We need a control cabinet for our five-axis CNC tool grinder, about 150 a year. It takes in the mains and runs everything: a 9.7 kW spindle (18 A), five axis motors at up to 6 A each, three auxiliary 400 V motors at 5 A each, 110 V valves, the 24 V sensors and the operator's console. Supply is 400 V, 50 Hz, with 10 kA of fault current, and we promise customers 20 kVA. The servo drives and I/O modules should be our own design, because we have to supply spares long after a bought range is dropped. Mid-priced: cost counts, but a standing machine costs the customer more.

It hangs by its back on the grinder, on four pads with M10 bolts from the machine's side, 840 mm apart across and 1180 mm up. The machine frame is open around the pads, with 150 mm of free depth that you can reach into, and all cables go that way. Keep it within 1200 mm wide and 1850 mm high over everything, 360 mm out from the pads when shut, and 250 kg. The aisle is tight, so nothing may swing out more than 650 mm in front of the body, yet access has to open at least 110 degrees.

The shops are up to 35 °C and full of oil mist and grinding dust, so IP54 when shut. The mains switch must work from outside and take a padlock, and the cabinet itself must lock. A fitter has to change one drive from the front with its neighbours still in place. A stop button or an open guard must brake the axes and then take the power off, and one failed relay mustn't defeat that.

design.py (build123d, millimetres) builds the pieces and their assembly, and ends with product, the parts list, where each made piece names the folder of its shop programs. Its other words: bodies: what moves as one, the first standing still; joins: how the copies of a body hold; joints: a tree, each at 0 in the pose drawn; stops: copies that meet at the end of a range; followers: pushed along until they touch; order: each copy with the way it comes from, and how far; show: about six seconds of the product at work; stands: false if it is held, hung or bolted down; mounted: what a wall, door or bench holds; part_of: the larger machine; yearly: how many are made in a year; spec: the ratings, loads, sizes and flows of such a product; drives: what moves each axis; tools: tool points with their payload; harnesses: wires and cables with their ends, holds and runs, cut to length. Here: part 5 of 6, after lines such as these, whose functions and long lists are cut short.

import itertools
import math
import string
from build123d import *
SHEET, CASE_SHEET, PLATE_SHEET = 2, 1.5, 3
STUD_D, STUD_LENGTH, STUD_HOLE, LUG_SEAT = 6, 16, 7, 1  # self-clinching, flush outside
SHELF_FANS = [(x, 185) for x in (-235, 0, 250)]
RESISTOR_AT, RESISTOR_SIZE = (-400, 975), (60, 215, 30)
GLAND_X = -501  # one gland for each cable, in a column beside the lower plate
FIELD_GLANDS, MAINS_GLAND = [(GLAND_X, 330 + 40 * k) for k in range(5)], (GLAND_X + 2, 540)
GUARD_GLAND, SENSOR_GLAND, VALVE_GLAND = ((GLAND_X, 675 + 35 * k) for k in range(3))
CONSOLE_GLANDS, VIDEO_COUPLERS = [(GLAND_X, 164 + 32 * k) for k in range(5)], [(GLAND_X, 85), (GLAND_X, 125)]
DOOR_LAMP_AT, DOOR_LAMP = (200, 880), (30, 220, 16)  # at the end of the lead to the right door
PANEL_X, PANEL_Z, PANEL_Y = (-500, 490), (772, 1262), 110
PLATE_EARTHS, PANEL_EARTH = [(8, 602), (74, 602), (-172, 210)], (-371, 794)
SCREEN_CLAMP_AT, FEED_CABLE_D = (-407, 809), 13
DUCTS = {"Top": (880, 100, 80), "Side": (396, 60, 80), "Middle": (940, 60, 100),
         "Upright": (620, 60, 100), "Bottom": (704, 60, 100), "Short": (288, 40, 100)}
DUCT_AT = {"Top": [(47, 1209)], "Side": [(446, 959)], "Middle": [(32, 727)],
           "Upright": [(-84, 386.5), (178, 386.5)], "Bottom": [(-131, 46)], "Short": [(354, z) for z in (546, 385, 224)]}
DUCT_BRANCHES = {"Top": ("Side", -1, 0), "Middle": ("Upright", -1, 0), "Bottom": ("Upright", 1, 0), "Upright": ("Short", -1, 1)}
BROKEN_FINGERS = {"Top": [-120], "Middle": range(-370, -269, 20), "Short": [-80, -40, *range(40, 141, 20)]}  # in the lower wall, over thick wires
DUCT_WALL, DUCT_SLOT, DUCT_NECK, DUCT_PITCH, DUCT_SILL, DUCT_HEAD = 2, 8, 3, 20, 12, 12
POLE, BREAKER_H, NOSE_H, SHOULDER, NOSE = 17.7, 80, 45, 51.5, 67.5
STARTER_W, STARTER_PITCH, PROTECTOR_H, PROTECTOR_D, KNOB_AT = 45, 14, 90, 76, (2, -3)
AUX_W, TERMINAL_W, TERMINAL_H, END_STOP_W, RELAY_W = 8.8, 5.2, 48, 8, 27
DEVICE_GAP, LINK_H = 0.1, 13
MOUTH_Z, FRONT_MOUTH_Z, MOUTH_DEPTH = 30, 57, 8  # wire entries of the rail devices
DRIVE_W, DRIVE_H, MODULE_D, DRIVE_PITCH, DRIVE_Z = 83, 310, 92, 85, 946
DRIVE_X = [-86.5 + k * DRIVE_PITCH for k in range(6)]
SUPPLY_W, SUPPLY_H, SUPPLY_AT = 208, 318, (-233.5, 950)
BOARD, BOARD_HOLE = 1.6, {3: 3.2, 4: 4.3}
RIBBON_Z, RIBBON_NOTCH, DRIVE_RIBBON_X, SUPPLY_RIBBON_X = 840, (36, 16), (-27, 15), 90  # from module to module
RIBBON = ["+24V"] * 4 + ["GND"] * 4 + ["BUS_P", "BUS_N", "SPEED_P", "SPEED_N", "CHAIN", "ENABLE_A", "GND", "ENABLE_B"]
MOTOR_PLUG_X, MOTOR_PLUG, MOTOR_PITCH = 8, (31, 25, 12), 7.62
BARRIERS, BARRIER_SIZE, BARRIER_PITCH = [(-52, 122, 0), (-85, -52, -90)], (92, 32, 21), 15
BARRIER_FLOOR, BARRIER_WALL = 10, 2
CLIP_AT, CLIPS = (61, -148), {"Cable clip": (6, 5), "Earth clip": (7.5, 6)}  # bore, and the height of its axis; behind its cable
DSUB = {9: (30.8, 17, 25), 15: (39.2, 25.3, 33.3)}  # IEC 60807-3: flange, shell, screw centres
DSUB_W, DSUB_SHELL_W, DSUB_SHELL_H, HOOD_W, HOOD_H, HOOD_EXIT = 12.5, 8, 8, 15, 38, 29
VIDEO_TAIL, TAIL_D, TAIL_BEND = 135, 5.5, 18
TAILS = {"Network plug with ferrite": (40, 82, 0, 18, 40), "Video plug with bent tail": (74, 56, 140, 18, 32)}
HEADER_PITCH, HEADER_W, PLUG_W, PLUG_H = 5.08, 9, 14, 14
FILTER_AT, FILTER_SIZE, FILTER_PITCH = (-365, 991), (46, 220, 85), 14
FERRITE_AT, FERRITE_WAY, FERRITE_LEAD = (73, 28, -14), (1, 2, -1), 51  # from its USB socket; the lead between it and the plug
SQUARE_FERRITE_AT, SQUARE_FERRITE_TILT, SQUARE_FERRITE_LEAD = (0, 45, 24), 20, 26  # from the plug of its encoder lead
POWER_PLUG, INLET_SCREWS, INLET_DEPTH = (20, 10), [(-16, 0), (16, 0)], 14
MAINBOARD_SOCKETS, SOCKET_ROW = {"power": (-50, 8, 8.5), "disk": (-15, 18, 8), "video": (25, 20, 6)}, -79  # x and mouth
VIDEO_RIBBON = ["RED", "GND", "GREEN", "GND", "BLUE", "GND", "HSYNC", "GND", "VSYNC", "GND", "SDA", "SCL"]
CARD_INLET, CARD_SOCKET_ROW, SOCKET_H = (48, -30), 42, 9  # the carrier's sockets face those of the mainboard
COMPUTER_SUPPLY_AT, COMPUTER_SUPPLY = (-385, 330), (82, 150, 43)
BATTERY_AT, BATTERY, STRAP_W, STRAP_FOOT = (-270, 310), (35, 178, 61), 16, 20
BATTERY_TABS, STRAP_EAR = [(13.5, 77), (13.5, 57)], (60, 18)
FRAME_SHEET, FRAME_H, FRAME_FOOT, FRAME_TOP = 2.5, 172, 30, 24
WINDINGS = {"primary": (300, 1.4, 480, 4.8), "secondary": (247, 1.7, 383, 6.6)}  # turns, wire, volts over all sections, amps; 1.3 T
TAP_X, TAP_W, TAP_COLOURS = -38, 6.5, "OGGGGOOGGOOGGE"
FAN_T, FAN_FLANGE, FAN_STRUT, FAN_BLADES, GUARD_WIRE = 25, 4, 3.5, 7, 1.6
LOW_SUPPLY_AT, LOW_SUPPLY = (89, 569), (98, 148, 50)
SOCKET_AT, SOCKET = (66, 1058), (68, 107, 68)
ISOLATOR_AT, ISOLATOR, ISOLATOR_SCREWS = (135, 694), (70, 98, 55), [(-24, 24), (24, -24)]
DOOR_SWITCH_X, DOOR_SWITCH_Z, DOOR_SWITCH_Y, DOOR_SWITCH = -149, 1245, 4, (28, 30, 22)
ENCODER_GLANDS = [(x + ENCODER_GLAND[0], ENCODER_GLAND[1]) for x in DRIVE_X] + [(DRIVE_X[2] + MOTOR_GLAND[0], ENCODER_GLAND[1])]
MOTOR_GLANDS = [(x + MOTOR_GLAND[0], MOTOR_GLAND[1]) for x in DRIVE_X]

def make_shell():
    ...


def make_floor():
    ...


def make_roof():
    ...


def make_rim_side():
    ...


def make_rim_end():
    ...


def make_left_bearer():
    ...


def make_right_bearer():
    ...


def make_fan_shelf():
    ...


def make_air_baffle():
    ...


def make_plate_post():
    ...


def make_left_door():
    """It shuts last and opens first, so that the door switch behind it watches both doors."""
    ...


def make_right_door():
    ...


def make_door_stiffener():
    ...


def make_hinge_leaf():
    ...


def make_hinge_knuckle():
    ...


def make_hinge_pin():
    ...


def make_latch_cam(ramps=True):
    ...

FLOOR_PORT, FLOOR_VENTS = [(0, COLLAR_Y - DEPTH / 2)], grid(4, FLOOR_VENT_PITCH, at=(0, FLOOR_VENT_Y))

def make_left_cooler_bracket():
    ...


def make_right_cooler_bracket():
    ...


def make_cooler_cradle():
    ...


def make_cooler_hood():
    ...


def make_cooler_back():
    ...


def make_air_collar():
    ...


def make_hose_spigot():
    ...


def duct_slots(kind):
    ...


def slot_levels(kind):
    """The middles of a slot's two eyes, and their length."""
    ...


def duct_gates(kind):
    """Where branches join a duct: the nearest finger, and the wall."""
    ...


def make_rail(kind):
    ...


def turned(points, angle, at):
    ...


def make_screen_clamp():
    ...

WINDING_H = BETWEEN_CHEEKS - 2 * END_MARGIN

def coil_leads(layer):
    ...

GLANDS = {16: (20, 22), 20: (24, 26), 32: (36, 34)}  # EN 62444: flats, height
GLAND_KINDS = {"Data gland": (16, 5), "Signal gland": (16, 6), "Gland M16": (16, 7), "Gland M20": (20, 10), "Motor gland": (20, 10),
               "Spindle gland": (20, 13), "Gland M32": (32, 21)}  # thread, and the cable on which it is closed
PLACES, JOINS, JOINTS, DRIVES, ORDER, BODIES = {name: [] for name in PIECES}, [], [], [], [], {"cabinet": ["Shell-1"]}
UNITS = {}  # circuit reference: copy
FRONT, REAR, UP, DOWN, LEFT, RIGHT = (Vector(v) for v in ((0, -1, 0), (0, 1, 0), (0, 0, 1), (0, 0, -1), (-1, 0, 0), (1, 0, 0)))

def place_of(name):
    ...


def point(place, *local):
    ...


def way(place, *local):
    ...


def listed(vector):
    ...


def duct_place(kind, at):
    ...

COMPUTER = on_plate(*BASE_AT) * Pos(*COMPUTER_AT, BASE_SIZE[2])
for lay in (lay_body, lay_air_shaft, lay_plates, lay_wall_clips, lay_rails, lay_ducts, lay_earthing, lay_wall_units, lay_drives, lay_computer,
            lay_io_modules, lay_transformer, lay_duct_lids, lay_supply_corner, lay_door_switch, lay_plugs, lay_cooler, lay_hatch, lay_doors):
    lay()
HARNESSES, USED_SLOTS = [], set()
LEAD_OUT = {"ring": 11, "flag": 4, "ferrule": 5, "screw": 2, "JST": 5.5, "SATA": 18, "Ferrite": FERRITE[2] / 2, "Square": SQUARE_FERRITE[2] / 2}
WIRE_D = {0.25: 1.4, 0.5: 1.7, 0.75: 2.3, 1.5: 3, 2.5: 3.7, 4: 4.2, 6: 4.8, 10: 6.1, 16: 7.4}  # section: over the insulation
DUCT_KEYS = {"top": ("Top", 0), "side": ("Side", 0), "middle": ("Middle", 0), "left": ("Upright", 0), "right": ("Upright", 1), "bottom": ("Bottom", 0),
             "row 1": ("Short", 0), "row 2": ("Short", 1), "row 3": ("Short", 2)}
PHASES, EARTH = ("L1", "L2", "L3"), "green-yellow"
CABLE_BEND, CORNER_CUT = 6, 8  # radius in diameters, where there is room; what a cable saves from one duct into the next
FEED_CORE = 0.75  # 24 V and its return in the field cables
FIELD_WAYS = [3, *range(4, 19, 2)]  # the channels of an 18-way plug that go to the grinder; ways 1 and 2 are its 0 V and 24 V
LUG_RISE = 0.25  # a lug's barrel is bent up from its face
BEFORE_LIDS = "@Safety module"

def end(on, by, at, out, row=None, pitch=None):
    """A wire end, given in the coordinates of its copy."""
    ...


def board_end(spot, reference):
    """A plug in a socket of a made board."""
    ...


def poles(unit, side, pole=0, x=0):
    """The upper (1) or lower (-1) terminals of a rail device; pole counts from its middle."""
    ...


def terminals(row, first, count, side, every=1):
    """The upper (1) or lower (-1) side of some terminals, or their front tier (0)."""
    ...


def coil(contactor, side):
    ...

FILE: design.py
def monitor_ways(middle):
    return end("Monitor terminals-1", "ferrule", (-6, 8 * middle, 0), (-1, 0, 0), (0, 1, 0), 8)


def supply_ways(side, middle):
    return end(UNITS["Low voltage supply"], "ferrule", (31 * side + 9.5 * middle, LOW_SUPPLY[1] / 2 + 14, 32), (0, 1, 0), (1, 0, 0), 9.5)


def plug_ways(plug, middle=0, every=1):
    return end(plug, "ferrule", (2.5, middle * HEADER_PITCH, PLUG_H), (0, 0, 1), (0, 1, 0), every * HEADER_PITCH)


def barrier_ways(block, middle):
    seat = end(f"Barrier block-{block}", "ring M5", (middle * BARRIER_PITCH, 0, BARRIER_FLOOR), (0, 1, LUG_RISE), (0, 0, 1))
    return {**seat, "on": f"Terminal pillar-{round(4 * block + middle - 1.5)}"}


def filter_ways(side, pole=0):
    return end("Mains filter-1", "ferrule", (pole * FILTER_PITCH, side * (FILTER_SIZE[1] / 2 + 18), FILTER_SIZE[2] - 24), (0, side, 0), (1, 0, 0), FILTER_PITCH)


def hood_exit(hood, sideways=False):
    """Where the lead leaves a plug. D-sub hoods are in two parts, and go on after threading."""
    socket = next(b for a, b, _ in JOINS if a == hood)
    if hood.startswith("Dsub"):
        pins = int(hood.split()[1])
        at, out = ((-HOOD_W / 2, 4, HOOD_EXIT), (-1, 0, 0)) if sideways else ((0, DSUB[pins][0] / 2, HOOD_EXIT), (0, 1, 0))
        return {**end(hood, f"D-sub {pins}", at, out), "on": socket, "drawn": hood, "fitted_in_place": True}
    by = {"USB": "USB-A", "Network": "RJ45"}.get(hood.split()[0], "D-sub 9")
    at, out = (0, 0, VIDEO_TAIL if "ferrite" in hood else HOOD_H), (0, 0, 1)
    if tail := TAILS.get(hood.rpartition("-")[0]):
        (x, y), = turned([(0, -tail[1])], tail[2], (0, 0))
        at, out = (x, y, tail[0]), (x, y, 0)
    return {**end(hood, by, at, out), "on": socket, "drawn": hood}


def lug(on, out, sheet=SHEET):
    """A ring terminal under a screw's head, or under the nut of a stud."""
    size, seat = (STUD_D, sheet) if on.startswith("Clinch") else (on[len("Screw M")], -LUG_SEAT)
    return {**end(on, f"ring M{size}", (0, 0, seat), (1, 0, 0), (0, 0, 1)), "out": listed((out.normalized() + way(place_of(on), 0, 0, LUG_RISE)).normalized())}


def drive_earth(k, stud, size):
    """A lug on a drive's tab, turned and bent toward the nearest slot of the top duct."""
    on = UNITS[f"drive {k + 1} earths"][stud]
    at = place_of(on).position
    below, inside = through_slot("top", at, WIRE_D[size])
    return {**lug(on, below - at + REAR * 13, CASE_SHEET), "straight": 24}, inside

def outside(gland):
    """The cable goes on into the grinder, where its other end is made off."""
    thread, d = GLAND_KINDS[gland.rpartition("-")[0]]
    return {**end(gland, "open", (0, 0, GLANDS[thread][1]), (0, 0, -1)), "straight": GLANDS[thread][1] + 12 + CABLE_BEND * min(d, 8)}


def hold(at, along, by=None, cover=None):
    """A clamp, or a loose place where a cover begins."""
    return {"at": listed(Vector(at)), "along": listed(along), **({"by": by} if by else {}), **({"cover": cover} if cover else {})}


def strip(at, along):
    """Where a cable's sheath ends."""
    return hold(at, along, "strip")


def clip(name):
    return hold(point(place_of(name), 0, 0, CLIPS[name.rpartition("-")[0]][1]), way(place_of(name), 0, 1, 0), name)


def side_clip(k):
    return "side", clip(UNITS["duct clips"][k]), "side"


def duct_of(key):
    kind, k = DUCT_KEYS[key]
    return kind, duct_place(kind, DUCT_AT[kind][k])


def through_slot(key, near, d):
    """Outside and inside the nearest slot of a duct; its open end, from beyond that; nothing, from within."""
    kind, place = duct_of(key)
    (length, w, _), p = DUCTS[kind], point(place.inverse(), *near)
    if abs(p.Y) < w / 2:
        return [point(place, math.copysign(length / 2 - 10, p.X), p.Y, p.Z)] * (abs(p.X) > length / 2)
    side, (*levels, eye) = math.copysign(1, p.Y), slot_levels(kind)
    if side < 0 and any(abs(p.X - x) <= DUCT_PITCH / 2 for x in BROKEN_FINGERS.get(kind, [])):
        return [point(place, p.X, min(0, 30 - w / 2), p.Z)]
    slot = min(itertools.product(duct_slots(kind), levels), key=lambda s: abs(s[0] - p.X) + abs(s[1] - p.Z))
    x, z = (middle + max(-play, min(play, v - middle)) for middle, v, play in ((slot[0], p.X, max(0, DUCT_SLOT - d - 1.5) / 2), (slot[1], p.Z, eye / 2 - 11)))
    return [point(place, x, side * y, z) for y in (w / 2 + min(8, (abs(p.Y) - w / 2) / 5), max(-5, w / 2 - 32))]


def into_duct(key, *near):
    """A cable's straight way through a slot of its own: from beside the duct to just past its middle."""
    kind, place = duct_of(key)
    (*levels, eye), p, wall = slot_levels(kind), point(place.inverse(), *near), DUCTS[kind][1] / 2
    side = math.copysign(1, p.Y)
    free = ((key, side, x, z) for x in duct_slots(kind) for z in levels if (key, side, x, z) not in USED_SLOTS)
    *_, x, level = slot = min(free, key=lambda s: abs(s[2] - p.X) + abs(s[3] - p.Z))
    USED_SLOTS.add(slot)
    slope = 0 if abs(level - p.Z) < eye / 4 else (level - p.Z) / (abs(p.Y) - wall)
    return point(place, x, p.Y, p.Z), point(place, x, -5 * side, p.Z + slope * (abs(p.Y) + 5)), key


def along_ducts(keys, before, after, d):
    """The way through joined ducts; each run keeps a lane of its own."""
    lane = len(HARNESSES)
    aside, share = (lane % 3 - 1) * (9 - d), 0.2 + 0.06 * (lane * 4 % 11)
    points = through_slot(keys[0], before, d)
    for a, b in zip(keys, keys[1:]):
        if {a, b} == {"side", "middle"}:
            x, z = DUCT_AT["Side"][0][0] + 2 * aside, DUCT_AT["Middle"][0][1] + 19
            points += [Vector(x, 55, z + 90), Vector(x, 65, z), Vector(x, 190, z), Vector(x - 70, 190, z - 19 + aside)][::1 if a == "side" else -1]
            continue
        trunk, branch = (a, b) if DUCT_BRANCHES.get(DUCT_KEYS[a][0], [0])[0] == DUCT_KEYS[b][0] else (b, a)
        kind, place = duct_of(trunk)
        middle = point(place.inverse(), *duct_of(branch)[1].position)
        gate, wall = min(duct_gates(kind), key=lambda g: abs(g[0] - middle.X))
        points.append(point(place, gate + aside, aside - 5 * wall, share * DUCTS[kind][2]))
    return points + through_slot(keys[-1], after, d)[::-1]


def corner_radii(points, radius):
    """Each corner's angle, and the largest radius up to this one that its legs allow."""
    legs = [q - p for p, q in itertools.pairwise(points)]
    angles = [math.radians(u.get_angle(v)) for u, v in itertools.pairwise(legs)]
    needs = [0, *(math.tan(angle / 2) for angle in angles), 0]
    room = [leg.length / max(a + b, 1e-6) for leg, (a, b) in zip(legs, itertools.pairwise(needs))]
    return [(angle, min(radius, *pair)) for angle, pair in zip(angles, itertools.pairwise(room))]


def in_arcs(corners, radius):
    """Length and points of a cable that takes each corner in an arc."""
    points = corners[:1]
    for q, r in itertools.pairwise(corners[1:]):
        if min((q - points[-1]).length, (r - q).length) > 1 and (q - points[-1]).get_angle(r - q) > 3:
            points.append(q)
    points.append(corners[-1])
    led, length = points[:1], sum((q - p).length for p, q in itertools.pairwise(points))
    for p, q, r, (angle, bend) in zip(points, points[1:], points[2:], corner_radii(points, radius)):
        ahead, onward, reach, steps = (q - p).normalized(), (r - q).normalized(), bend * math.tan(angle / 2), math.ceil(math.degrees(angle) / 35)
        inward = (onward - ahead * ahead.dot(onward)).normalized()
        for turn in (angle * k / steps for k in range(steps + 1)):
            spot = q + ahead * (bend * math.sin(turn) - reach) + inward * bend * (1 - math.cos(turn))
            if min((spot - led[-1]).length, (spot - points[-1]).length) > 6:
                led.append(spot)
        length -= 2 * reach - bend * angle
    return length, led[1:]


def by_hand(points, free, bend):
    """Length and points of wires that are bent at each corner; they sweep round those in free air."""
    led, length = [], sum((q - p).length for p, q in itertools.pairwise(points))
    for p, q, r in zip(points, points[1:], points[2:]):
        reach = min(25, *((n - q).length * 0.29 for n in (p, r)))
        swept = q in free and reach > bend / 2
        u, v = (q + (n - q).normalized() * (reach if swept else min(reach, 0.4 * bend)) for n in (p, r))
        led += [u, v] if swept else [q]
        length -= 2 * (u - q).length - (u - v).length
    return length, led


def lead_way(a, via, b, d, bend, dressed):
    """Length and points from one end or hold to the next."""
    def lead_out(spot):
        return LEAD_OUT.get(spot.get("by", "hold").split()[0].split("-")[0], 0)

    def leaving(spot, sign, toward):
        out = Vector(spot["out"]) if "out" in spot else Vector(spot["along"]) * sign
        start, straight = Vector(spot["at"]) + out * lead_out(spot), spot.get("straight", bend)
        if isinstance(toward, str):
            kind, place = duct_of(toward)
            gap = abs(point(place.inverse(), *start).Y) - DUCTS[kind][1] / 2
            straight = min(bend, gap / 3) if gap > 0 else bend
        return [start, start + out * straight]
    if via and isinstance(via[0], (int, float)):
        return via
    free = [Vector(v) for v in via if isinstance(v, tuple)]
    via = [v if isinstance(v, str) else Vector(v) for v in via]
    items, points = [*leaving(a, 1, via and via[0]), *via, *leaving(b, -1, via and via[-1])[::-1]], []
    keys = [item for item in items if isinstance(item, str)]
    for k, item in enumerate(items):
        if not isinstance(item, str):
            points.append(item)
        elif item == keys[-1]:
            points += along_ducts(keys, points[-1], items[k + 1], d)
    length, led = by_hand(points, free, bend) if dressed else in_arcs(points, CABLE_BEND * d)
    if not dressed:
        length += sum(lead_out(spot) for spot in (a, b) if "along" in spot) - CORNER_CUT * len(keys[1:])
    return [math.ceil(length), *([round(v, 1) for v in p] for p in led)]


def main_duct(points, keys):
    """The duct in which most of a run lies, if there is one."""
    line = [Vector(*p) for p in points]
    counts = [math.ceil((q - p).length / DUCT_PITCH) for p, q in itertools.pairwise(line)]
    steps = [(p + (q - p) * ((k + 0.5) / n), (q - p).length / n) for p, q, n in zip(line, line[1:], counts) for k in range(n)]
    for key in keys:
        kind, place = duct_of(key)
        room = (place * Pos(0, 0, DUCTS[kind][2] / 2) * Box(*DUCTS[kind])).bounding_box()
        inside = sum(length for p, length in steps if all(low < v < high for low, v, high in zip(room.min, p, room.max)))
        if inside > 0.6 * sum(length for _, length in steps):
            return f"{kind} duct-{DUCT_KEYS[key][1] + 1}"
    return None


def harness(name, after, *ways):
    """ways: (route, diameter, bend, dressed); they branch where they share a spot. A route has ends and holds in turn, with points and ducts, or a free length, between them."""
    spots, runs = [], []

    def key(spot):
        if spot not in spots:
            spots.append(spot)
        return string.ascii_lowercase[spots.index(spot)]

    for route, d, bend, dressed in ways:
        stops = [k for k, item in enumerate(route) if isinstance(item, dict)]
        for i, j in zip(stops, stops[1:]):
            a, *via, b = route[i:j + 1]
            led = lead_way(a, via, b, d, bend, dressed)
            words = {"dressed": dressed, "cover": a.get("cover"), "in": main_duct([a["at"], *led[1:], b["at"]], [v for v in via if isinstance(v, str)])}
            runs.append({"via": [key(a), *led, key(b)], **{word: v for word, v in words.items() if v}})
    made_up = {"name": name, **({"after": after} if after else {}), "runs": runs}
    for spot in spots:
        group = "ends" if "out" in spot or spot.get("by") == "strip" else "holds"
        made_up.setdefault(group, {})[key(spot)] = {k: v for k, v in spot.get("socket", spot).items() if k not in ("cover", "straight") and (after or k != "after")}
    HARNESSES.append(made_up)
    return made_up, key


def numbered(name, count):
    return [f"{name} {k + 1}" for k in range(count)]


def bundle(route, size, count, bend=None):
    """The way of single wires, which are bent by hand."""
    return route, WIRE_D[size] * (1.2 * math.sqrt(count) if count > 1 else 1), bend or max(12, 5 * WIRE_D[size]), True


def conductors(nets, size, colours, amps, a, b, skip=0):
    return [[net, f"{a}.{k}", f"{b}.{skip + k}", f"{size} mm2 {EARTH if net == 'PE' else colour}", amps * (net != "PE")]
            for k, (net, colour) in enumerate(zip(nets, itertools.cycle(colours.split())), 1)]


def wires(name, nets, size, colours, amps, *route, bend=None, dressed=True, after=BEFORE_LIDS):
    nets = numbered(name, nets) if isinstance(nets, int) else nets
    made_up, _ = harness(name, after, (*bundle(route, size, len(nets), bend)[:3], dressed))
    made_up["wires"] = [wire for a, b in itertools.pairwise(made_up["ends"]) for wire in conductors(nets, size, colours, amps, a, b)]


def looped(name, net, colour, *legs):
    """One net, looped from terminal to terminal. legs: (section, amps, route)."""
    made_up, key = harness(name, BEFORE_LIDS, *(bundle(route, size, 1) for size, _, *route in legs))
    made_up["wires"] = [wire for size, amps, *route in legs for wire in conductors([net], size, colour, amps, key(route[0]), key(route[-1]))]


def lead(name, kind, d, *route, bend=26, after=BEFORE_LIDS, short_cut=0):
    """short_cut: what it saves where it takes the inside of its bends."""
    made_up, key = harness(name, after, (route, d, bend, False))
    made_up["runs"][0]["via"][1] -= short_cut
    made_up["cables"] = [{"kind": kind, "d": d, "from": key(route[0]), "to": key(route[-1]), "amps": 0.3}]


def field_cable(name, kind, size, tails, stripped, *via, gland, bend=None, feeds=()):
    """A sheathed cable to the grinder, as thick as its gland is closed. tails: (nets, colours, amps, route to where it is stripped); feeds: thicker ones."""
    d, far = GLAND_KINDS[gland.rpartition("-")[0]][1], outside(gland)
    tails = [(size, *tail) for tail in tails] + [(FEED_CORE, *tail) for tail in feeds]
    made_up, key = harness(name, BEFORE_LIDS, *(bundle((*route, stripped), section, len(nets), bend) for section, nets, _, _, *route in tails),
                           ((stripped, *(via or [math.ceil(math.dist(stripped["at"], far["at"]))]), far), d, 5, False))
    cores = made_up["wires"] = []
    for section, nets, colours, amps, start, *_ in tails:
        cores += conductors(nets, section, colours, amps, key(start), key(stripped), len(cores))
    core = lambda section, _, colour: colour + f" {section} mm2" * (section != str(size))
    made_up["cables"] = [{"kind": f"{len(cores)}x{size} {kind}", "d": d, "from": key(stripped), "to": key(far),
                          "cores": [[net, str(k), str(k), core(*wire.split()), amps] for k, (net, _, _, wire, amps) in enumerate(cores, 1)]}]


def ribbon(name, nets, a, b, after):
    """A flat cable with a plug pressed on each end."""
    span = Vector(b["at"]) - Vector(a["at"])
    ends = {key: {**plug.get("socket", plug), "exit": listed(span.normalized() * sign)} for key, plug, sign in (("a", a, 1), ("b", b, -1))}
    HARNESSES.append({"name": name, "after": after, "ends": ends, "runs": [["a", round(span.length) - 4, "b"]],
                      "cables": [{"kind": f"ribbon {len(nets)}-way", "from": "a", "to": "b", "amps": 0.5}]})


def phases(prefix):
    return [f"{prefix} {phase}" for phase in PHASES]


def under_panel(x, low):
    """From the front of the bus supply, round the foot of the drive panel, to the middle duct."""
    return (x, -8, low + 25), (x, 55, low - 8), (x, 126, 764), (x, 165, 796), (x, 208, 796), "middle"


def down_to_barrier(middle):
    lug_end = barrier_ways(1, middle)
    return "top", (lug_end["at"][0], 8, 1120), lug_end


def to_console(k):
    """From the left end of the bottom duct, up the wall, to a console gland."""
    x, z = CONSOLE_GLANDS[k]
    return "bottom", (-440, 165, 42), (x - 6, 165, 42), (x - 6, 158 - 6 * k, z - 10), outside(UNITS["console glands"][k])


def up_left_wall(y, gland):
    """Along the floor of the bottom duct, and up the wall to a field gland."""
    return (90, y, 28), (-440, y, 26), (-516, y - 5, 28), (-516, y - 5, FIELD_GLANDS[gland][1] - 70)


def wire_mains():
    link = (STARTER_W + AUX_W) / 2 + DEVICE_GAP
    x, z = MAINS_GLAND
    field_cable("Mains", "grey cable", 16,
                [(phases("Mains"), "black", 45, poles("Isolator-1", -1), (x + 4, ISOLATOR_AT[0], z)),
                 (["PE"], EARTH, 0, lug(UNITS["earth bar"][0], UP), (-480, 82, 1255), (-515, 20, 1255), *map(clip, UNITS["wall clips", -1]), (-515, 20, z), (-510, 130, z))],
                strip((x, 205, z), REAR), gland=UNITS["mains gland"], bend=24)
    for pole, phase in zip((-1, 0, 1), PHASES):
        wires(f"Isolator {phase}", [phase], 16, "black", 45, poles("Isolator-1", 1, pole), (-490, 190 + 15 * pole, 764), (-470, 195 + 15 * pole, 730), "middle",
              poles("link", 1, pole, -link), bend=18)
        shared, main = poles("link", 1, pole, link), poles("K7", 1, pole)
        transformer = [(6, 4.8, poles(f"F{pole + 3}", 1), "middle", shared)] if pole < 1 else []
        looped(f"Distribution {phase}", phase, "black", *transformer, (10, 30, shared, "middle", "right", "row 3", main),
               (6, 5, main, "row 3", "right", "row 2", poles("Q3", 1, pole)))
        wires(f"Drive feed {phase}", [f"K7 {phase}"], 6, "black", 25, poles("K7", -1, pole), (440 + 13 * pole, 205, 46 - 6 * pole), (240, 205, 46 - 6 * pole),
              "bottom", "left", "middle", poles("F1", 1, pole))
        wires(f"Filtered {phase}", [f"Filter {phase}"], 6, "black", 25, filter_ways(1, pole), *down_to_barrier(pole - 0.5))
    wires("Filter feed", phases("F1"), 10, "black", 25, poles("F1", -1), hold((-270, 226, 536), LEFT, cover="orange sleeve"), (-408, 226, 530),
          (-462, 208, 578), (-460, 150, 680), (-460, 80, 752),
          hold((SCREEN_CLAMP_AT[0], PANEL_Y - FEED_CABLE_D / 2, SCREEN_CLAMP_AT[1]), RIGHT, "Screen clamp-1"), filter_ways(-1), bend=28)
    for k, net in enumerate(("DC+", "Brake")):
        tail = end(UNITS["Brake resistor"], "lead", (20 - 40 * k, -RESISTOR_SIZE[1] / 2, 16), (0, -1, 0))
        wires(f"Brake resistor {net}", [net], 2.5, "black", 8, barrier_ways(2, 0.5 + k), (-262 - 8 * k, 6, 845), (-262 - 8 * k, 8, 775), (-262 - 8 * k, 70, 755),
              (-270 - 8 * k, 130, 765), (tail["at"][0], 235, 790), tail)
    for k, (name, protector, contactor, sag, gland, y) in enumerate((("Pump", "Q1", "K2", 532, 3, 208), ("Extractor", "Q2", "K1", 510, 2, 193))):
        a, b = poles(protector, -1), poles(contactor, -1)
        wires(f"{name} starter", phases(protector), 1.5, "black", 5, a, ((a["at"][0] + b["at"][0]) / 2, 185, sag), b, bend=(a["at"][2] - sag) / 2)
        field_cable(f"{name} motor", "black cable", 1.5,
                    [(phases(contactor), "black", 5, poles(contactor, 1), "middle", (-480, y, 718)),
                     (["PE"], EARTH, 0, {**lug(UNITS["motor earths"][k], DOWN), "after": UNITS["plate bond"]})],
                    strip((-483, y, 635), DOWN), (-483, y, FIELD_GLANDS[gland][1] + 85), gland=UNITS["field glands"][gland])
    for pole, phase in zip((-1, 0, 1), PHASES):
        wires(f"Loader starter {phase}", [f"Q3 {phase}"], 1.5, "black", 5, poles("Q3", -1, pole), "row 3", poles("K6", 1, pole),
              "row 3", (475, 170 + 8 * pole, 315), monitor_ways(pole - 1.5))
    field_cable("Loader motor", "black cable", 1.5,
                [(phases("K6") + ["PE"], "black", 5, terminals("main", 3, 4, -1), (440, 192, 54))],
                strip((320, 188, 50), LEFT), *up_left_wall(172, 1), gland=UNITS["field glands"][1])


def wire_drives():
    for k, plug in enumerate(UNITS["motor plugs"]):
        name, (size, amps) = f"Motor {k + 1}", (1.5, 6) if k else (4, 18)
        mouth = end(plug, "ferrule", (-MOTOR_PITCH / 2, MOTOR_PLUG[1], MOTOR_PLUG[2] / 2), (0, 1, 0), (1, 0, 0), MOTOR_PITCH)
        x, z = MOTOR_GLANDS[k]
        field_cable(name, "orange screened cable", size,
                    [([f"{name} {phase}" for phase in "UVW"], "black", amps, mouth, *through_slot("top", Vector(mouth["at"]), 7)),
                     (["PE"], EARTH, 0, *drive_earth(k, 1, size))],
                    strip((x, PANEL_Y + 45, z), REAR), gland=UNITS["motor glands"][k])
    socket = lambda board, x, z, reference: board_end(end(board, "IDC 16", (x, RIBBON_Z - z, SOCKET_H), (0, 0, 1)), reference)
    before = socket("Supply control board-1", SUPPLY_RIBBON_X, SUPPLY_AT[1], "J1")
    for k in range(1, len(DRIVE_X) + 1):
        inlet, outlet = (socket(f"Drive control board-{k}", x, DRIVE_Z, reference) for x, reference in zip(DRIVE_RIBBON_X, ("J1", "J2")))
        ribbon(f"Drive ribbon {k}", RIBBON, before, inlet, "Bus bar-1")
        before = outlet
    encoders = [hoods[0] for hoods in UNITS["drive hoods"]] + [UNITS["drive hoods"][2][1]]
    for k, (hood, (x, z)) in enumerate(zip(encoders, ENCODER_GLANDS)):
        a = hood_exit(hood)
        colour, start, near = "green", [{**a, "straight": 19}], (a["at"][0], PANEL_Y - slot_levels("Top")[1] - 12, 1135)
        if k == len(DRIVE_X):
            ferrite = place_of("Square ferrite-1")
            colour, start = "black", [a, SQUARE_FERRITE_LEAD, {**hold(ferrite.position, way(ferrite, 0, 0, 1), "Square ferrite-1"), "after": "Square ferrite-1", "straight": 11}]
        below, inside, _ = into_duct("top", *near)
        lead(f"Encoder {k + 1}", f"{colour} encoder cable", 7, *start, below, inside, (x, PANEL_Y - 8, z), outside(UNITS["encoder glands"][k]))


def wire_transformer():
    taps, first = UNITS["taps"], 0
    tap = lambda k, count, side: end(taps[k], "ferrule", ((count - 1) / 2 * TAP_W, 10 + 14 * side, 10), (0, side, 0), (1, 0, 0), TAP_W)
    for layer, nets in (("primary", ["T 0", "T 380", "T 400", "T 415", "T 480"]), ("secondary", ["230 L", "230 N", "T 110 L", "T 110 N", "24 L", "24 N", "19 L", "19 N"])):
        for net, at in zip(nets, coil_leads(layer)):
            a, b = end(f"{layer.capitalize()} winding-1", "lead", (*at, WINDING_H), (0, 0, 1)), {**tap(first, 1, -1), "by": "screw"}
            wires(f"Tap {net}", [net], 1.5, "white", WINDINGS[layer][3], a, Vector(b["at"][0], -10, 160), b, after="@transformer")
            first += 1
    branches = [(["T 0"], "black", tap(0, 1, 1), "left", (-128, 200, 560), (-128, 205, 492), (-168, 210, 492), poles("F2", -1)),
                (["T 400"], "black", tap(2, 1, 1), "left", Vector(-132, 218, 522), Vector(-133, 216, 500), Vector(-151, 210, 500), poles("F3", -1)),
                (["230 L", "230 N"], "red white", tap(5, 2, 1), "right", "middle", terminals("supply", 2, 2, 1)),
                (["T 110 L", "T 110 N"], "black", tap(7, 2, 1), "right", "middle", poles("Feed block-2", 1)),
                (["PE"], EARTH, tap(13, 1, 1), "right", "middle", terminals("signal", 29, 1, 1))]
    top, foot = hold((262, 58, 189), LEFT, cover="white ties"), hold((228, 110, 45), REAR)
    ways = [bundle((top, (224, 40, 187), (226, 30, 45), foot), 1.5, sum(len(branch[0]) for branch in branches))]
    for k, (nets, _, a, *onward) in enumerate(branches):
        ways += [bundle(route, 1.5, len(nets)) for route in ((a, top), (foot, Vector(231, 165 + 6 * k, 36 + 3 * k), "bottom", *onward))]
    made_up, key = harness("Transformer loom", "@transformer", *ways)
    made_up["wires"] = [wire for (nets, colours, a, *onward), amps in zip(branches, (4.8, 4.8, 6.6, 3, 0))
                        for wire in conductors(nets, 1.5, colours, amps, key(a), key(onward[-1]))]


def wire_supplies():
    for pole, (net, first) in zip((-0.5, 0.5), (("230 L", 0), ("230 N", 3))):
        wires(f"F5 feed {net}", [net], 1.5, "white", 4, terminals("supply", first + 1, 1, 1), "middle", poles("Feed block-1", 1, pole))
        valves, onward = ("110 N", terminals("supply", 17, 1, -1)) if first else ("F6 L", poles("K4", 1, -2))
        wires(valves, [valves], 1.5, "white", 4, poles("F6", -1, pole), "row 1", onward)
        socket = end(UNITS["Service socket"], "ferrule", (12 * pole, SOCKET[1] / 2, 36), (0, 1, 0))
        wires(f"Socket {net}", [f"F13 {net[-1]}"], 1.5, "black" if first else "brown", 4, poles("F13", 1, pole), "middle", "side", "top",
              (-420, 60 - 12 * pole, 1245), (-480, 66 - 12 * pole, 1225), socket)
    wires("Supply input", ["F5 L", "F5 N"], 0.75, "brown blue", 2, poles("F5", -1), "row 1", "right", "middle", (492, 205, 672), supply_ways(-1, -0.5), bend=12)
    wires("Supply output", ["+24V", "0V"], 2.5, "blue", 14, terminals("supply", 10, 2, 1), "middle", (473, 198, 676), (470, 80, 676), supply_ways(1, -0.5), bend=14)
    for k, breaker in enumerate(("F7", "F8", "F9", "F11", "F12")):
        wires(f"{breaker} feed", ["+24V"], 0.75, "blue", 4, terminals("supply", 6 + k, 1, -1), "row 1", {**poles(f"{breaker} feed", 1), "after": UNITS["link"]})
    plug = UNITS["supply plugs"][4]
    wires("Bus supply 24 V", ["F7 +24V"], 0.75, "red", 4, poles("F7", -1), "row 2", "right", *under_panel(-138, 765)[::-1], plug_ways(plug, 0.5), bend=12)
    wires("Bus supply 0 V", ["0V"], 0.75, "blue", 4, terminals("supply", 12, 1, 1), *under_panel(-142, 750)[::-1], plug_ways(plug, -0.5), bend=12)
    plug = UNITS["IO plugs"][2]
    wires("Outputs 24 V", ["K5 +24V"], 0.75, "orange", 3, poles("K5", -1, -1), "row 2", "right", "bottom", "left", (-40, 160, 400), (-30, 125, 345), plug_ways(plug, -7.5))
    wires("Module 0 V", ["0V"], 0.75, "brown", 3, terminals("supply", 13, 1, 1), "middle", "left", (-42, 165, 380), (-30, 125, 338), plug_ways(plug, -8.5))
    plug = UNITS["Safety plugs"][5]
    wires("Safety 24 V", ["F11 +24V"], 0.75, "orange", 3, poles("F11", -1), "row 2", "right", (128, 160, 300), (105, 112, 305), plug_ways(plug, -7.5))
    wires("Safety 0 V", ["0V"], 0.75, "brown", 3, terminals("supply", 14, 1, 1), "middle", "right", (128, 165, 285), (105, 112, 298), plug_ways(plug, -8.5))
    wires("Field 24 V", ["F12 +24V"], 0.75, "blue", 2, poles("F12", -1), "row 2", terminals("field", 34, 1, 1), "row 2", terminals("field", 23, 1, 1))
    wires("Module and fans 24 V", ["F8 +24V"], 0.75, "blue", 1, terminals("field", 24, 1, 1), "row 2", poles("F8", -1), "row 2", "right", "middle",
          *from_module(UNITS["IO plugs"][1], -7.5)[::-1])
    wires("Field 0 V", ["0V"], 1.5, "blue", 5.5, terminals("supply", 12, 1, -1), "row 1", "right", "row 2", terminals("field", 29, 1, 1))
    fans = {f"sink fan {k + 1}": ((60, 0), (1, 0, 0), [(x + 80, 251, 1143 - 5 * k), (373, 251 - 7 * k, 1143 - 5 * k), (373, 245 - 7 * k, 830), (373, 209, 790), "middle"])
            for k, (x, _) in enumerate(SHELF_FANS)}
    fans["bus supply fan"] = ((-40, 0), (-1, 0, 0), [(-240, 95, 760), *under_panel(-240, 760)[2:]])
    fans["supply fan"] = ((-60, 0), (-1, 0, 0), [(402, 168, 595), "row 1"])
    for k, (name, (at, out, via)) in enumerate(fans.items()):
        tail = {**end(UNITS[name], "lead", (*at, FAN_T / 2), out), **({"after": "@supply fan"} if name == "supply fan" else {})}
        wires(f"{name.capitalize()} lead", ["F8 +24V", "0V"], 0.5, "red black", 0.2, tail, *via, "right", "row 3", terminals("field", 24 + k, 2, -1, every=5), bend=10)


def wire_door_lamp():
    tail = end("Door lamp-1", "lead", (-DOOR_LAMP[0] / 2, 90, 6), (-1, 0, 0))
    route = (tail, clip(UNITS["door clip"]), (455, -45, 1065), (455, 18, 1068), (505, 22, 1068), *map(clip, UNITS["wall clips", 1]), (514, 110, 735), (512, 195, 730),
             (450, 195, 727), "middle", "right", "row 2", {**terminals("field", 28, 2, 1, every=2), "after": UNITS["link"]})
    d = CLIPS["Cable clip"][0]
    made_up, _ = harness("Door lamp", None, (route, d, 22, False))
    made_up["cables"] = [{"kind": "2x0.75 black flex cable", "d": d, **dict(zip(("from", "to"), made_up["ends"])),
                          "cores": [["F8 +24V", "1", "1", "brown", 0.2], ["0V", "2", "2", "blue", 0.2]]}]


def wire_cooler():
    def from_cooler(k):
        tail = end("Cooling unit-1", "lead", (8 * k - 125, FLOOR_PORT[0][1] - 20, 30), (0, 0, -1))
        x, y, _ = tail["at"]
        return {**tail, "after": "@cooler"}, (x, y, 1282), (x - 10, 95, 1282), (x - 20, 55, 1282), "top"
    wires("F4 feed", ["230 L"], 1.5, "black", 2, terminals("supply", 0, 1, 1), "middle", poles("F4 feed", 1))
    wires("Cooler L", ["F4 L"], 0.75, "brown", 2, *from_cooler(2), "side", "middle", "right", "row 1", poles("F4", -1))
    wires("Cooler N", ["230 N"], 0.75, "blue", 2, *from_cooler(1), "side", "middle", terminals("supply", 5, 1, 1))
    wires("Cooler earth", ["PE"], 0.75, EARTH, 0, *from_cooler(0), (-420, 40, 1228), (-455, 80, 1228), lug(UNITS["earth bar"][2], UP))


def computer_tail(x, side):
    return end("Computer supply-1", "lead", (x, side * COMPUTER_SUPPLY[1] / 2, 25), (0, side, 0))


def wire_computer():
    for pole, net, first in ((-0.5, "230 L", 2), (0.5, "230 N", 4)):
        feed = {**poles("Feed block-3", 1, pole), "after": UNITS["link"]}
        wires(f"F10 feed {net}", [net], 1.5, "black", 2, terminals("supply", first, 1, -1), Vector(*feed["at"][:2], 570), feed)
    wires("Computer mains", ["F10 L", "F10 N"], 0.75, "brown blue", 1, computer_tail(-28, -1), place_of("Grommet-2").position, "bottom", "right", "row 2", poles("F10", -1))
    for k, (net, colour) in enumerate((("Battery +", "red"), ("Battery -", "black"))):
        tab, lead_end = end("Battery-1", "flag", (*BATTERY_TABS[k], BATTERY[2] + 5), (-1, 0, 0)), computer_tail(22 + 10 * k, 1)
        (x, _, z), back = tab["at"], lead_end["at"][0]
        wires(net, [net], 1.5, colour, 5, tab, (x - 50, 172, z + 5), (back, 200, 445 - 15 * k), lead_end, bend=10, after="Battery strap-1")
    x, y, z = place_of("Grommet-1").position
    rails = ["12V_IN", "GND", "GND", "5V_IN"], 0.75, "yellow black black red", 3
    wires("Computer power", *rails, end("Power plug-1", "ferrule", (0, 0, 18), (0, 0, 1), (1, 0, 0), HEADER_PITCH),
          Vector(x - 2, y - 35, z), Vector(x, y + 45, z), computer_tail(-28, 1), bend=16)

    inside = lambda x, y, z: tuple(point(COMPUTER, x, y, z))
    socket = lambda on, by, name, row: end(on, by, (MAINBOARD_SOCKETS[name][0], row, BOARD + SOCKET_H), (0, 0, 1), (1, 0, 0))
    main, card = (lambda by, name: socket("Mainboard-1", by, name, SOCKET_ROW)), (lambda by, name, on="Carrier board-1": socket(on, by, name, CARD_SOCKET_ROW))
    wires("Carrier supply", *rails, end("Power inlet-1", "lead", (0, 0, -INLET_DEPTH), (0, 0, -1), (1, 0, 0), HEADER_PITCH), inside(-72, -40, 50), inside(0, -120, 56),
          board_end(end("Carrier board-1", "JST VH 4", (*CARD_INLET, BOARD + SOCKET_H), (0, 0, 1)), "J1"), after="@carrier")
    wires("Mainboard supply", ["+12V", "GND"], 0.75, "yellow black", 3, board_end(card("JST VH 2", "power"), "J2"), main("JST VH 2", "power"), bend=10, after="@carrier")
    lead("Disk lead", "thin SATA cable", 2.5, card("SATA", "disk", "Disk socket-1"), main("SATA", "disk"), bend=14, after="@carrier")
    ribbon("Video ribbon", VIDEO_RIBBON, board_end(card("IDC 12", "video"), "J3"), main("IDC 12", "video"), "@carrier")


def control(name, *route, net=None):
    wires(name, [net or name], 0.5, "blue", 0.2, *route)


def wire_coils():
    """Relay K3 passes the outputs for the three auxiliary motors; the safety module reads the break contact of the main contactor K7."""
    io, safety = UNITS["IO plugs"], UNITS["Safety plugs"]
    front = lambda unit, side: end(UNITS[unit], "ferrule", (0, side * NOSE_H / 2, FRONT_MOUTH_Z), (0, side, 0))
    relay = lambda pole: {**poles("K3", 1, pole), "after": UNITS["link"]}
    control("K3 return", relay(-1.5), "row 1", terminals("supply", 11, 1, -1), net="0V")
    for pole, contactor, duct in ((-0.5, "K1", "middle"), (0.5, "K2", "middle"), (1.5, "K6", "row 3")):
        control(f"{contactor} coil", relay(pole), "row 1", "right", duct, coil(contactor, -1))
    control("K7 command", *from_module(safety[5], 0.5), "row 2", poles("K4", -1))
    for first, duct, near, far in ((13, "middle", "K2", "K1"), (14, "row 3", "K6", "K7")):
        control(f"{far} return", terminals("supply", first, 1, -1), "row 1", "right", duct, coil(near, 1), duct, coil(far, 1), net="0V")
    wires("K7 feedback", 2, 0.5, "blue", 0.1, *from_module(safety[8], -7), "row 3", Vector(476, 172, 184),
          end(UNITS["K7 aux"], "ferrule", (-8.5, 19, 22), (0, 1, 0), (1, 0, 0), 8.5), bend=10)
    control("Protectors 24 V", *from_module(io[3], -7.5), "middle", poles("Q2 aux", 1))
    for name, middle, unit in (("Protectors good", 7.5, "Q1 aux"), ("Pump running", 8.5, "K2 aux")):
        control(name, *from_module(io[3], middle), "middle", front(unit, 1))
    control("Protector chain", poles("Q2 aux", -1), (-262, 186, 556), front("Q1 aux", -1), (-315, 178, 560), front("K2 aux", -1))
    for name, middle, unit in (("Breakers 24 V", -7.5, "F8 aux"), ("Breakers good", 8.5, "F11 aux")):
        control(name, *from_module(io[4], middle), "bottom", "right", "row 2", poles(unit, -1))
    control("Breaker chain", {**poles("F8 aux", 1), "after": UNITS["link"]}, "row 1", {**poles("F11 aux", 1), "after": UNITS["link"]})


def from_module(plug, middle, every=1):
    """From a plug of the input-output or the safety module, in a loop, to the upright duct beside it."""
    z = place_of(plug).position.Z + middle * HEADER_PITCH
    loop = ((-22, 118, z - 34), (-34, 168, z - 22), "left") if plug in UNITS["IO plugs"] else ((110, 118, z - 40), (128, 168, z - 27), "right")
    return plug_ways(plug, middle, every), *loop


def wire_signals():
    io, safety = UNITS["IO plugs"], UNITS["Safety plugs"]
    for name, plug, colours, *onward in (
            ("Outputs A", io[5], "red white", "middle", terminals("signal", 0, 9, 1)),
            ("Outputs B", io[6], "orange white red", "bottom", "right", "row 2", terminals("field", 7, 9, 1)),
            ("Inputs A", io[7], "blue", "middle", terminals("signal", 9, 9, 1)),
            ("Inputs B", io[8], "blue", "middle", terminals("signal", 18, 9, 1))):
        ways, *loop = from_module(plug, 0.5, 2)
        pins = {str(k): plug_ways(plug, n - 9.5)["at"] for k, n in enumerate(FIELD_WAYS, 1)}
        wires(name, len(pins), 0.5, colours, 0.2, {**ways, "pins": pins}, *loop, *onward)
    for name, plug, count, middle, every, colours, *onward in (
            ("Safety status", io[1], 5, -2.5, 3, "red white", "middle", *from_module(safety[7], -2.5, 3)[::-1]),
            ("Relay K3", io[2], 4, 2, 3, "red white", "middle", "right", "row 2", poles("K3", -1)),
            ("Inputs C", io[3], 7, 0.5, 2, "blue", "bottom", "right", "row 2", terminals("field", 0, 7, 1)),
            ("Inputs D", io[4], 7, 0.5, 2, "blue", "bottom", "right", "row 2", terminals("field", 16, 7, 1)),
            ("K4 coil", safety[5], 1, 6.5, 1, "blue", "row 1", poles("K4", 1, 2)),
            ("Enable", safety[6], 6, 0, 3, "white yellow red", *under_panel(-230, 762)[::-1], plug_ways(UNITS["supply plugs"][2])),
            ("K5 coil", safety[6], 1, 8.5, 1, "blue", "row 1", poles("K5", 1, 2)),
            ("Stop feedback", safety[8], 1, -2.5, 1, "white", "row 2", poles("K5", -1, 1))):
        wires(name, count, 0.5, colours, 0.2, *from_module(plug, middle, every), *onward)
    wire_field()
    wires("Phase monitor", 2, 0.5, "red", 0.1, plug_ways(safety[9], -2), (112, 125, 395), (128, 168, 400), "right", "row 2", (475, 165, 350), (475, 128, 350), monitor_ways(2))
    switch = end("Door switch-1", "screw", (DOOR_SWITCH[0] / 2, 0, 8), (1, 0, 0), (0, 1, 0), 6)
    wires("Door switch", 2, 0.5, "black", 0.1, plug_ways(safety[9], 2), (112, 125, 415), (128, 168, 420), "right", "middle", "side", "top",
          (-123, 56, 1282), (-123, 16, 1280), (-123, 14, 1250), switch, bend=10)


def from_modem(k):
    a = hood_exit(UNITS["modem plugs"][k])
    return {**a, "after": "@modem"}, (-340, a["at"][1], 118), *into_duct("bottom", -391, (171, 209)[k == 0], 118)


def wire_data():
    computer, safety, supply, drives = (UNITS[key] for key in ("computer plugs", "Safety plugs", "supply plugs", "drive hoods"))

    def from_computer(k):
        a = hood_exit(computer[k])
        return a, *into_duct("left", -135, 154, a["at"][2] - 24)

    def from_usb(k):
        ferrite = UNITS["ferrites"][k]
        at = place_of(ferrite).position
        sleeve = {**hold(at, Vector(FERRITE_WAY).normalized(), ferrite), "after": ferrite, "straight": 0}
        return hood_exit(computer[k]), FERRITE_LEAD, sleeve, *into_duct("left", at.X + 16, at.Y + 34, at.Z - 16)[:-1], (-72 - 7 * k, 185, 200), "left"

    def from_safety(k, drop=32):
        a = hood_exit(safety[k])
        beside, *onward = into_duct("right", 131, 156, a["at"][2] - drop)
        return a, (beside.X, a["at"][1] - 26, beside.Z), beside, *onward

    def from_ferrite(plug):
        a = hood_exit(plug)
        above, *onward = into_duct("bottom", a["at"][0] + (45 if plug in safety else -50), 171, 112)
        return a, (above.X, 88, a["at"][2] - 26), (above.X, 105, above.Z), above, *onward

    def from_drive(k):
        a = hood_exit(drives[k][2])
        return {**a, "straight": 20}, *into_duct("top", a["at"][0], 44, 1135)

    def to_supply(x, low):
        above, inside, duct = into_duct("middle", x, 208, 796)
        return duct, inside, *under_panel(above.X, low)[-2::-1]

    def from_splitter(k, x):
        a, (above, *onward) = hood_exit(f"Video plug with ferrite-{k}"), into_duct("bottom", x, 171, 114)
        return a, (above.X - 40, a["at"][1], 12), (above.X, 110, above.Z), above, *onward

    for k in range(3):
        lead(f"Console USB {k + 1}", "black USB cable", 5, *from_usb(k), *to_console(k + 1))
    lead("Modem", "black USB cable", 5, *from_usb(3), *from_modem(1)[::-1], bend=16)
    lead("Drive bus out", "grey Cat6", 6, *from_computer(4), "middle", *side_clip(1), *from_drive(0)[::-1])
    lead("Module bus", "black Cat6", 5.5, *from_computer(5), *from_ferrite(UNITS["IO plugs"][0])[::-1])
    lead("Drive bus back", "black Cat6", 5.5, *from_drive(5), *side_clip(0), "middle", "right", *from_ferrite(safety[0])[::-1])
    lead("Speed monitor", "black signal cable", 6, *from_safety(1), "middle", *side_clip(2), *from_drive(2)[::-1])
    lead("Bus supply status", "signal cable", 6, *from_safety(2), *to_supply(-130, 728)[:-1], (-172, 13, 728),
         clip(UNITS["supply clip"]), hood_exit(supply[0], sideways=True), short_cut=12)
    lead("Bus supply enable", "grey signal cable", 6, *from_safety(3, 14), *to_supply(-110, 755), hood_exit(supply[1]), short_cut=20)
    beside, *onward = into_duct("right", 125, 165, 376)
    stop = hood_exit(safety[4])
    lead("Console stop", "white signal cable", 6, stop, (*stop["at"][:2], beside.Z), beside, *onward, *to_console(0))
    lead("Video", "video cable", 6, {**hood_exit(computer[6]), "straight": 30}, *into_duct("left", -138, 195, 306), *from_splitter(1, -131)[::-1])
    lead("Console video", "video cable", 6, *from_splitter(2, -151), (-440, 160, 42), (GLAND_X, 160, 42), hood_exit(UNITS["coupler plugs"][1]), bend=32)
    lead("Second video", "video cable", 6, hood_exit("Video plug-1"), (-506, 110, 12), hood_exit(UNITS["coupler plugs"][0]), bend=32)


def earth(name, size, *route, **more):
    wires(f"{name} earth", ["PE"], size, EARTH, 0, *route, **more)


def wire_earths():
    bar, plate = UNITS["earth bar"], UNITS["plate earths"]
    earth("Plate", 6, lug(plate[3], DOWN + LEFT), (-410, 100, 758), (-428, 130, 764), (-446, 215, 785), {**lug(UNITS["plate bond"], UP), "after": UNITS["plate bond"]}, bend=16)
    earth("Roof", 6, lug(bar[4], UP), (-440, 80, 1270), (-425, 70, 1287), lug(UNITS["roof earth"], LEFT))
    earth("Bus supply", 6, lug(bar[6], UP), Vector(-408, 80, 1238), *down_to_barrier(1.5))
    earth("Panel", 6, lug(bar[5], UP), Vector(-418, 75, 1240), "top", "side", *under_panel(PANEL_EARTH[0], 760)[:2:-1], (PANEL_EARTH[0], 118, 752), lug(plate[3], DOWN))
    earth("Rail", 2.5, lug(bar[3], UP), (-420, 55, 1236), (-400, 55, 1236), "top", "side", "middle", terminals("signal", 28, 1, 1))
    earth("Supply", 0.75, terminals("signal", 27, 1, 1), "middle", (476, 205, 678), (484, 125, 679), supply_ways(-1, 1), bend=12)
    earth("Socket", 1.5, lug(bar[1], DOWN), end(UNITS["Service socket"], "ferrule", (20, SOCKET[1] / 2, 44), (0, 1, 0)))
    earth("Module", 2.5, lug(UNITS["IO earth"], UP + LEFT * 0.4), (-36, 185, 590), (-36, 225, 598), lug(plate[0], LEFT))
    earth("Safety module", 2.5, lug(UNITS["Safety earth"], UP + LEFT), (36, 175, 590), (32, 222, 600), {**lug(plate[1], LEFT), "after": plate[1]}, bend=12)
    earth("Computer", 2.5, {**lug(UNITS["computer earth"], DOWN, CASE_SHEET), "after": UNITS["computer earth"]},
          (-192, 190, 115), (-165, 210, 112), (-160, 225, 160), lug(plate[2], DOWN), bend=22)
    for s, side in ((-1, "left"), (1, "right")):
        earth(f"{side.capitalize()} door", 6, lug(UNITS[f"{side} earth"], DOWN), (s * 470, 20, 130), (s * 460, -30, 90), (s * 500, -90, 90),
              lug(UNITS[f"{side} door earth"], DOWN), after=None, dressed=False)


def wire_field():
    tier = lambda row, first, count, *ducts: (numbered(f"{row.capitalize()} {first + 1}", count), "blue", 0.2, terminals(row, first, count, 0), *ducts)
    feeds = [(["F12 +24V"], "orange", 2, terminals("field", 23, 1, 0), "row 2", "right"), (["0V"], "blue", 3.8, terminals("field", 31, 1, 1), "row 2", "right")]
    field_cable("Field", "grey cable", 0.25, [tier("field", first, count, "row 2", "right") for first, count in ((0, 7), (7, 9), (16, 7))],
                strip((180, 200, 335), DOWN), (181, 205, 120), (181, 205, 28), *up_left_wall(205, 0), gland=UNITS["field glands"][0], feeds=feeds)
    feeds = [(["F12 +24V"], "orange", 2, terminals("field", 34, 1, -1), "row 3", "right", "middle"), (["0V"], "blue", 2, terminals("supply", 15, 1, 1), "middle")]
    field_cable("Sensors", "grey cable", 0.25, [tier("signal", first, 9, "middle") for first in (9, 18)],
                strip((-15, 190, 722), LEFT), "middle", (-400, 195, 712), gland=UNITS["sensor gland"], feeds=feeds)
    z = FIELD_GLANDS[4][1]
    down = "middle", (-466, 178, 712), (-474, 180, 640), (-474, 160, 560), (-490, 160, z + 5)
    field_cable("Outputs", "grey cable", 0.5, [tier("signal", 0, 9, *down)], strip((GLAND_X, 215, z), REAR), gland=UNITS["field glands"][4],
                feeds=[(["0V"], "blue", 1.8, terminals("supply", 16, 1, 1), *down)])


def wire_services():
    field_cable("Valve supply", "grey cable", 0.75, [(["110 N", "110 L", "PE"], "black", 3, terminals("supply", 18, 3, 1), "middle")],
                strip((340, 200, 738), LEFT), "middle", (-400, 200, VALVE_GLAND[1]), gland=UNITS["valve gland"])
    lead("Telephone", "grey signal cable", 5, *from_modem(0)[:-1], *to_console(4), bend=16)

def wire_bonds():
    bar, plate = UNITS["earth bar"], UNITS["plate earths"]
    earth("Lower plate", 2.5, terminals("signal", 29, 1, -1), (112, 222, 578), {**lug(plate[1], RIGHT + DOWN * 0.4), "after": plate[1]}, bend=12)
    earth("Core", 1.5, end(UNITS["taps"][-1], "screw", (0, -4, 10), (0, -1, 0)), (415, -10, 170), (430, 22, 138), lug(UNITS["core earth"], RIGHT * 0.7 + UP, FRAME_SHEET),
          after="@transformer")
    for net, size, first, last, side, duct in (("230 N", 1.5, 5, 20, -1, "row 1"), ("110 N", 1.5, 17, 21, 1, "middle"), ("0V", 2.5, 16, 21, -1, "row 1")):
        wires(f"{net} bond", [f"{net}>PE"], size, EARTH, 0, terminals("supply", first, 1, side), duct, terminals("supply", last, 1, side))
    earth("Filter", 6, lug(bar[7], DOWN), lug(UNITS["filter earth"], LEFT), bend=20)
    for k in range(len(DRIVE_X)):
        earth(f"Drive {k + 1}", 6, lug(bar[-1 - k], UP), Vector(-300, 92 - 7 * (k % 3), 1228 + 8 * (k // 3)), "top", *drive_earth(k, 0, 6)[::-1])
    earth("Computer supply", 0.75, computer_tail(-20, -1), place_of("Grommet-2").position + RIGHT * 4, "bottom", "right", "row 3", terminals("main", 6, 1, 1))


def wire_stop_chain():
    """K4 and K5, from the left: three make contacts, for the valves, the outputs and K7; the break contact; the coil."""
    safety = UNITS["Safety plugs"]
    wires("K4 L", ["K4 L"], 0.75, "white", 4, poles("K4", -1, -2), "row 2", poles("K5", -1, -2))
    wires("110 L", ["110 L"], 1.5, "white", 4, poles("K5", 1, -2), "row 1", terminals("supply", 19, 1, -1))
    wires("F9 24 V", ["F9 +24V"], 0.75, "blue", 3, poles("F9", -1), "row 2", poles("K4", -1, -1))
    wires("K4 to K5", ["K4 +24V", "K4 command", "K4 dropped"], 0.75, "blue", 3, poles("K4", 1), "row 1", poles("K5", 1))
    control("Feedback feed", *from_module(safety[7], 5.5), "row 2", poles("K4", -1, 1))
    control("Stop relays return", terminals("field", 33, 1, 1), "row 2", poles("K4", -1, 2), "row 2", poles("K5", -1, 2), net="0V")
    for k, (name, duct, onward) in enumerate((("K5 command", "row 2", poles("K5", -1)), ("K7 coil", "row 3", coil("K7", -1)))):
        thermostat = end(UNITS["Brake resistor"], "lead", (8 * k - 4, -RESISTOR_SIZE[1] / 2, 16), (0, -1, 0))
        control(name, thermostat, (thermostat["at"][0], 240, 815), (thermostat["at"][0], 212, 785), "middle", "right", duct, onward)
    field_cable("Guard", "grey cable", 0.5,
                [(["STOP_A", "GUARD_A", "STOP_B", "GUARD_B"], "blue", 0.1, *from_module(safety[8], 7), "middle"),
                 (["Guard release"], "blue", 0.3, *from_module(safety[7], 8.5), "middle"), (["0V"], "blue", 0.3, *from_module(safety[8], -8.5), "middle")],
                strip((90, 222, 735), LEFT), "middle", (-400, 222, 730), (-470, 185, 722), gland=UNITS["guard gland"])


def wire_branches():
    wires("F13 feed", ["230 L", "230 N"], 1.5, "black", 4, terminals("supply", 0, 2, -1, every=3), "row 1", poles("F13", -1))
    wires("Loader feed", phases("K6"), 1.5, "black", 5, poles("K6", -1), (390, 222, 62), (240, 222, 62), "bottom", "right", "row 3", terminals("main", 3, 3, 1))


for wire in (wire_mains, wire_drives, wire_transformer, wire_supplies, wire_signals, wire_data, wire_earths, wire_coils, wire_cooler, wire_computer,
             wire_door_lamp, wire_services, wire_bonds, wire_stop_chain, wire_branches):
    wire()


SWITCHES = {j["name"]: j["range"][1] for j in JOINTS if j["name"].startswith(("breaker", "protector"))}  # thrown off


def placed(piece, shape):
    return [place * shape for place in PLACES[piece]]


if __name__ == "__main__":
    assembly = Compound(children=[
        *placed("Shell", make_shell()),  # Shell
        *placed("Floor", make_floor()),  # Floor
        *placed("Roof", make_roof()),  # Roof
        *placed("Rim side", make_rim_side()),  # Rim side
        *placed("Rim end", make_rim_end()),  # Rim end
        *placed("Left bearer", make_left_bearer()),  # Left bearer
        *placed("Right bearer", make_right_bearer()),  # Right bearer
        *placed("Fan shelf", make_fan_shelf()),  # Fan shelf
        *placed("Air baffle", make_air_baffle()),  # Air baffle
        *placed("Left door", make_left_door()),  # Left door
        *placed("Right door", make_right_door()),  # Right door
        *placed("Door stiffener", make_door_stiffener()),  # Door stiffener
        *placed("Cooler cradle", make_cooler_cradle()),  # Cooler cradle
        *placed("Cooler hood", make_cooler_hood()),  # Cooler hood
        *placed("Cooler back", make_cooler_back()),  # Cooler back
        *placed("Air collar", make_air_collar()),  # Air collar
        *placed("Hose spigot", make_hose_spigot()),  # Hose spigot
        *placed("Plate post", make_plate_post()),  # Plate post
        *placed("Hinge knuckle", make_hinge_knuckle()),  # Hinge knuckle
        *placed("Left cooler bracket", make_left_cooler_bracket()),  # Left cooler bracket
        *placed("Right cooler bracket", make_right_cooler_bracket()),  # Right cooler bracket
        *placed("Hinge pin", make_hinge_pin()),  # Hinge pin
        *placed("Hinge leaf", make_hinge_leaf()),  # Hinge leaf
        *placed("Latch cam", make_latch_cam()),  # Latch cam
        *placed("Screen clamp", make_screen_clamp()),  # Screen clamp
        *placed("Long rail", make_rail("Long")),  # Long rail
        *placed("Centre rail", make_rail("Centre")),  # Centre rail
        *placed("Row rail", make_rail("Row")),  # Row rail
        *placed("Short rail", make_rail("Short")),  # Short rail
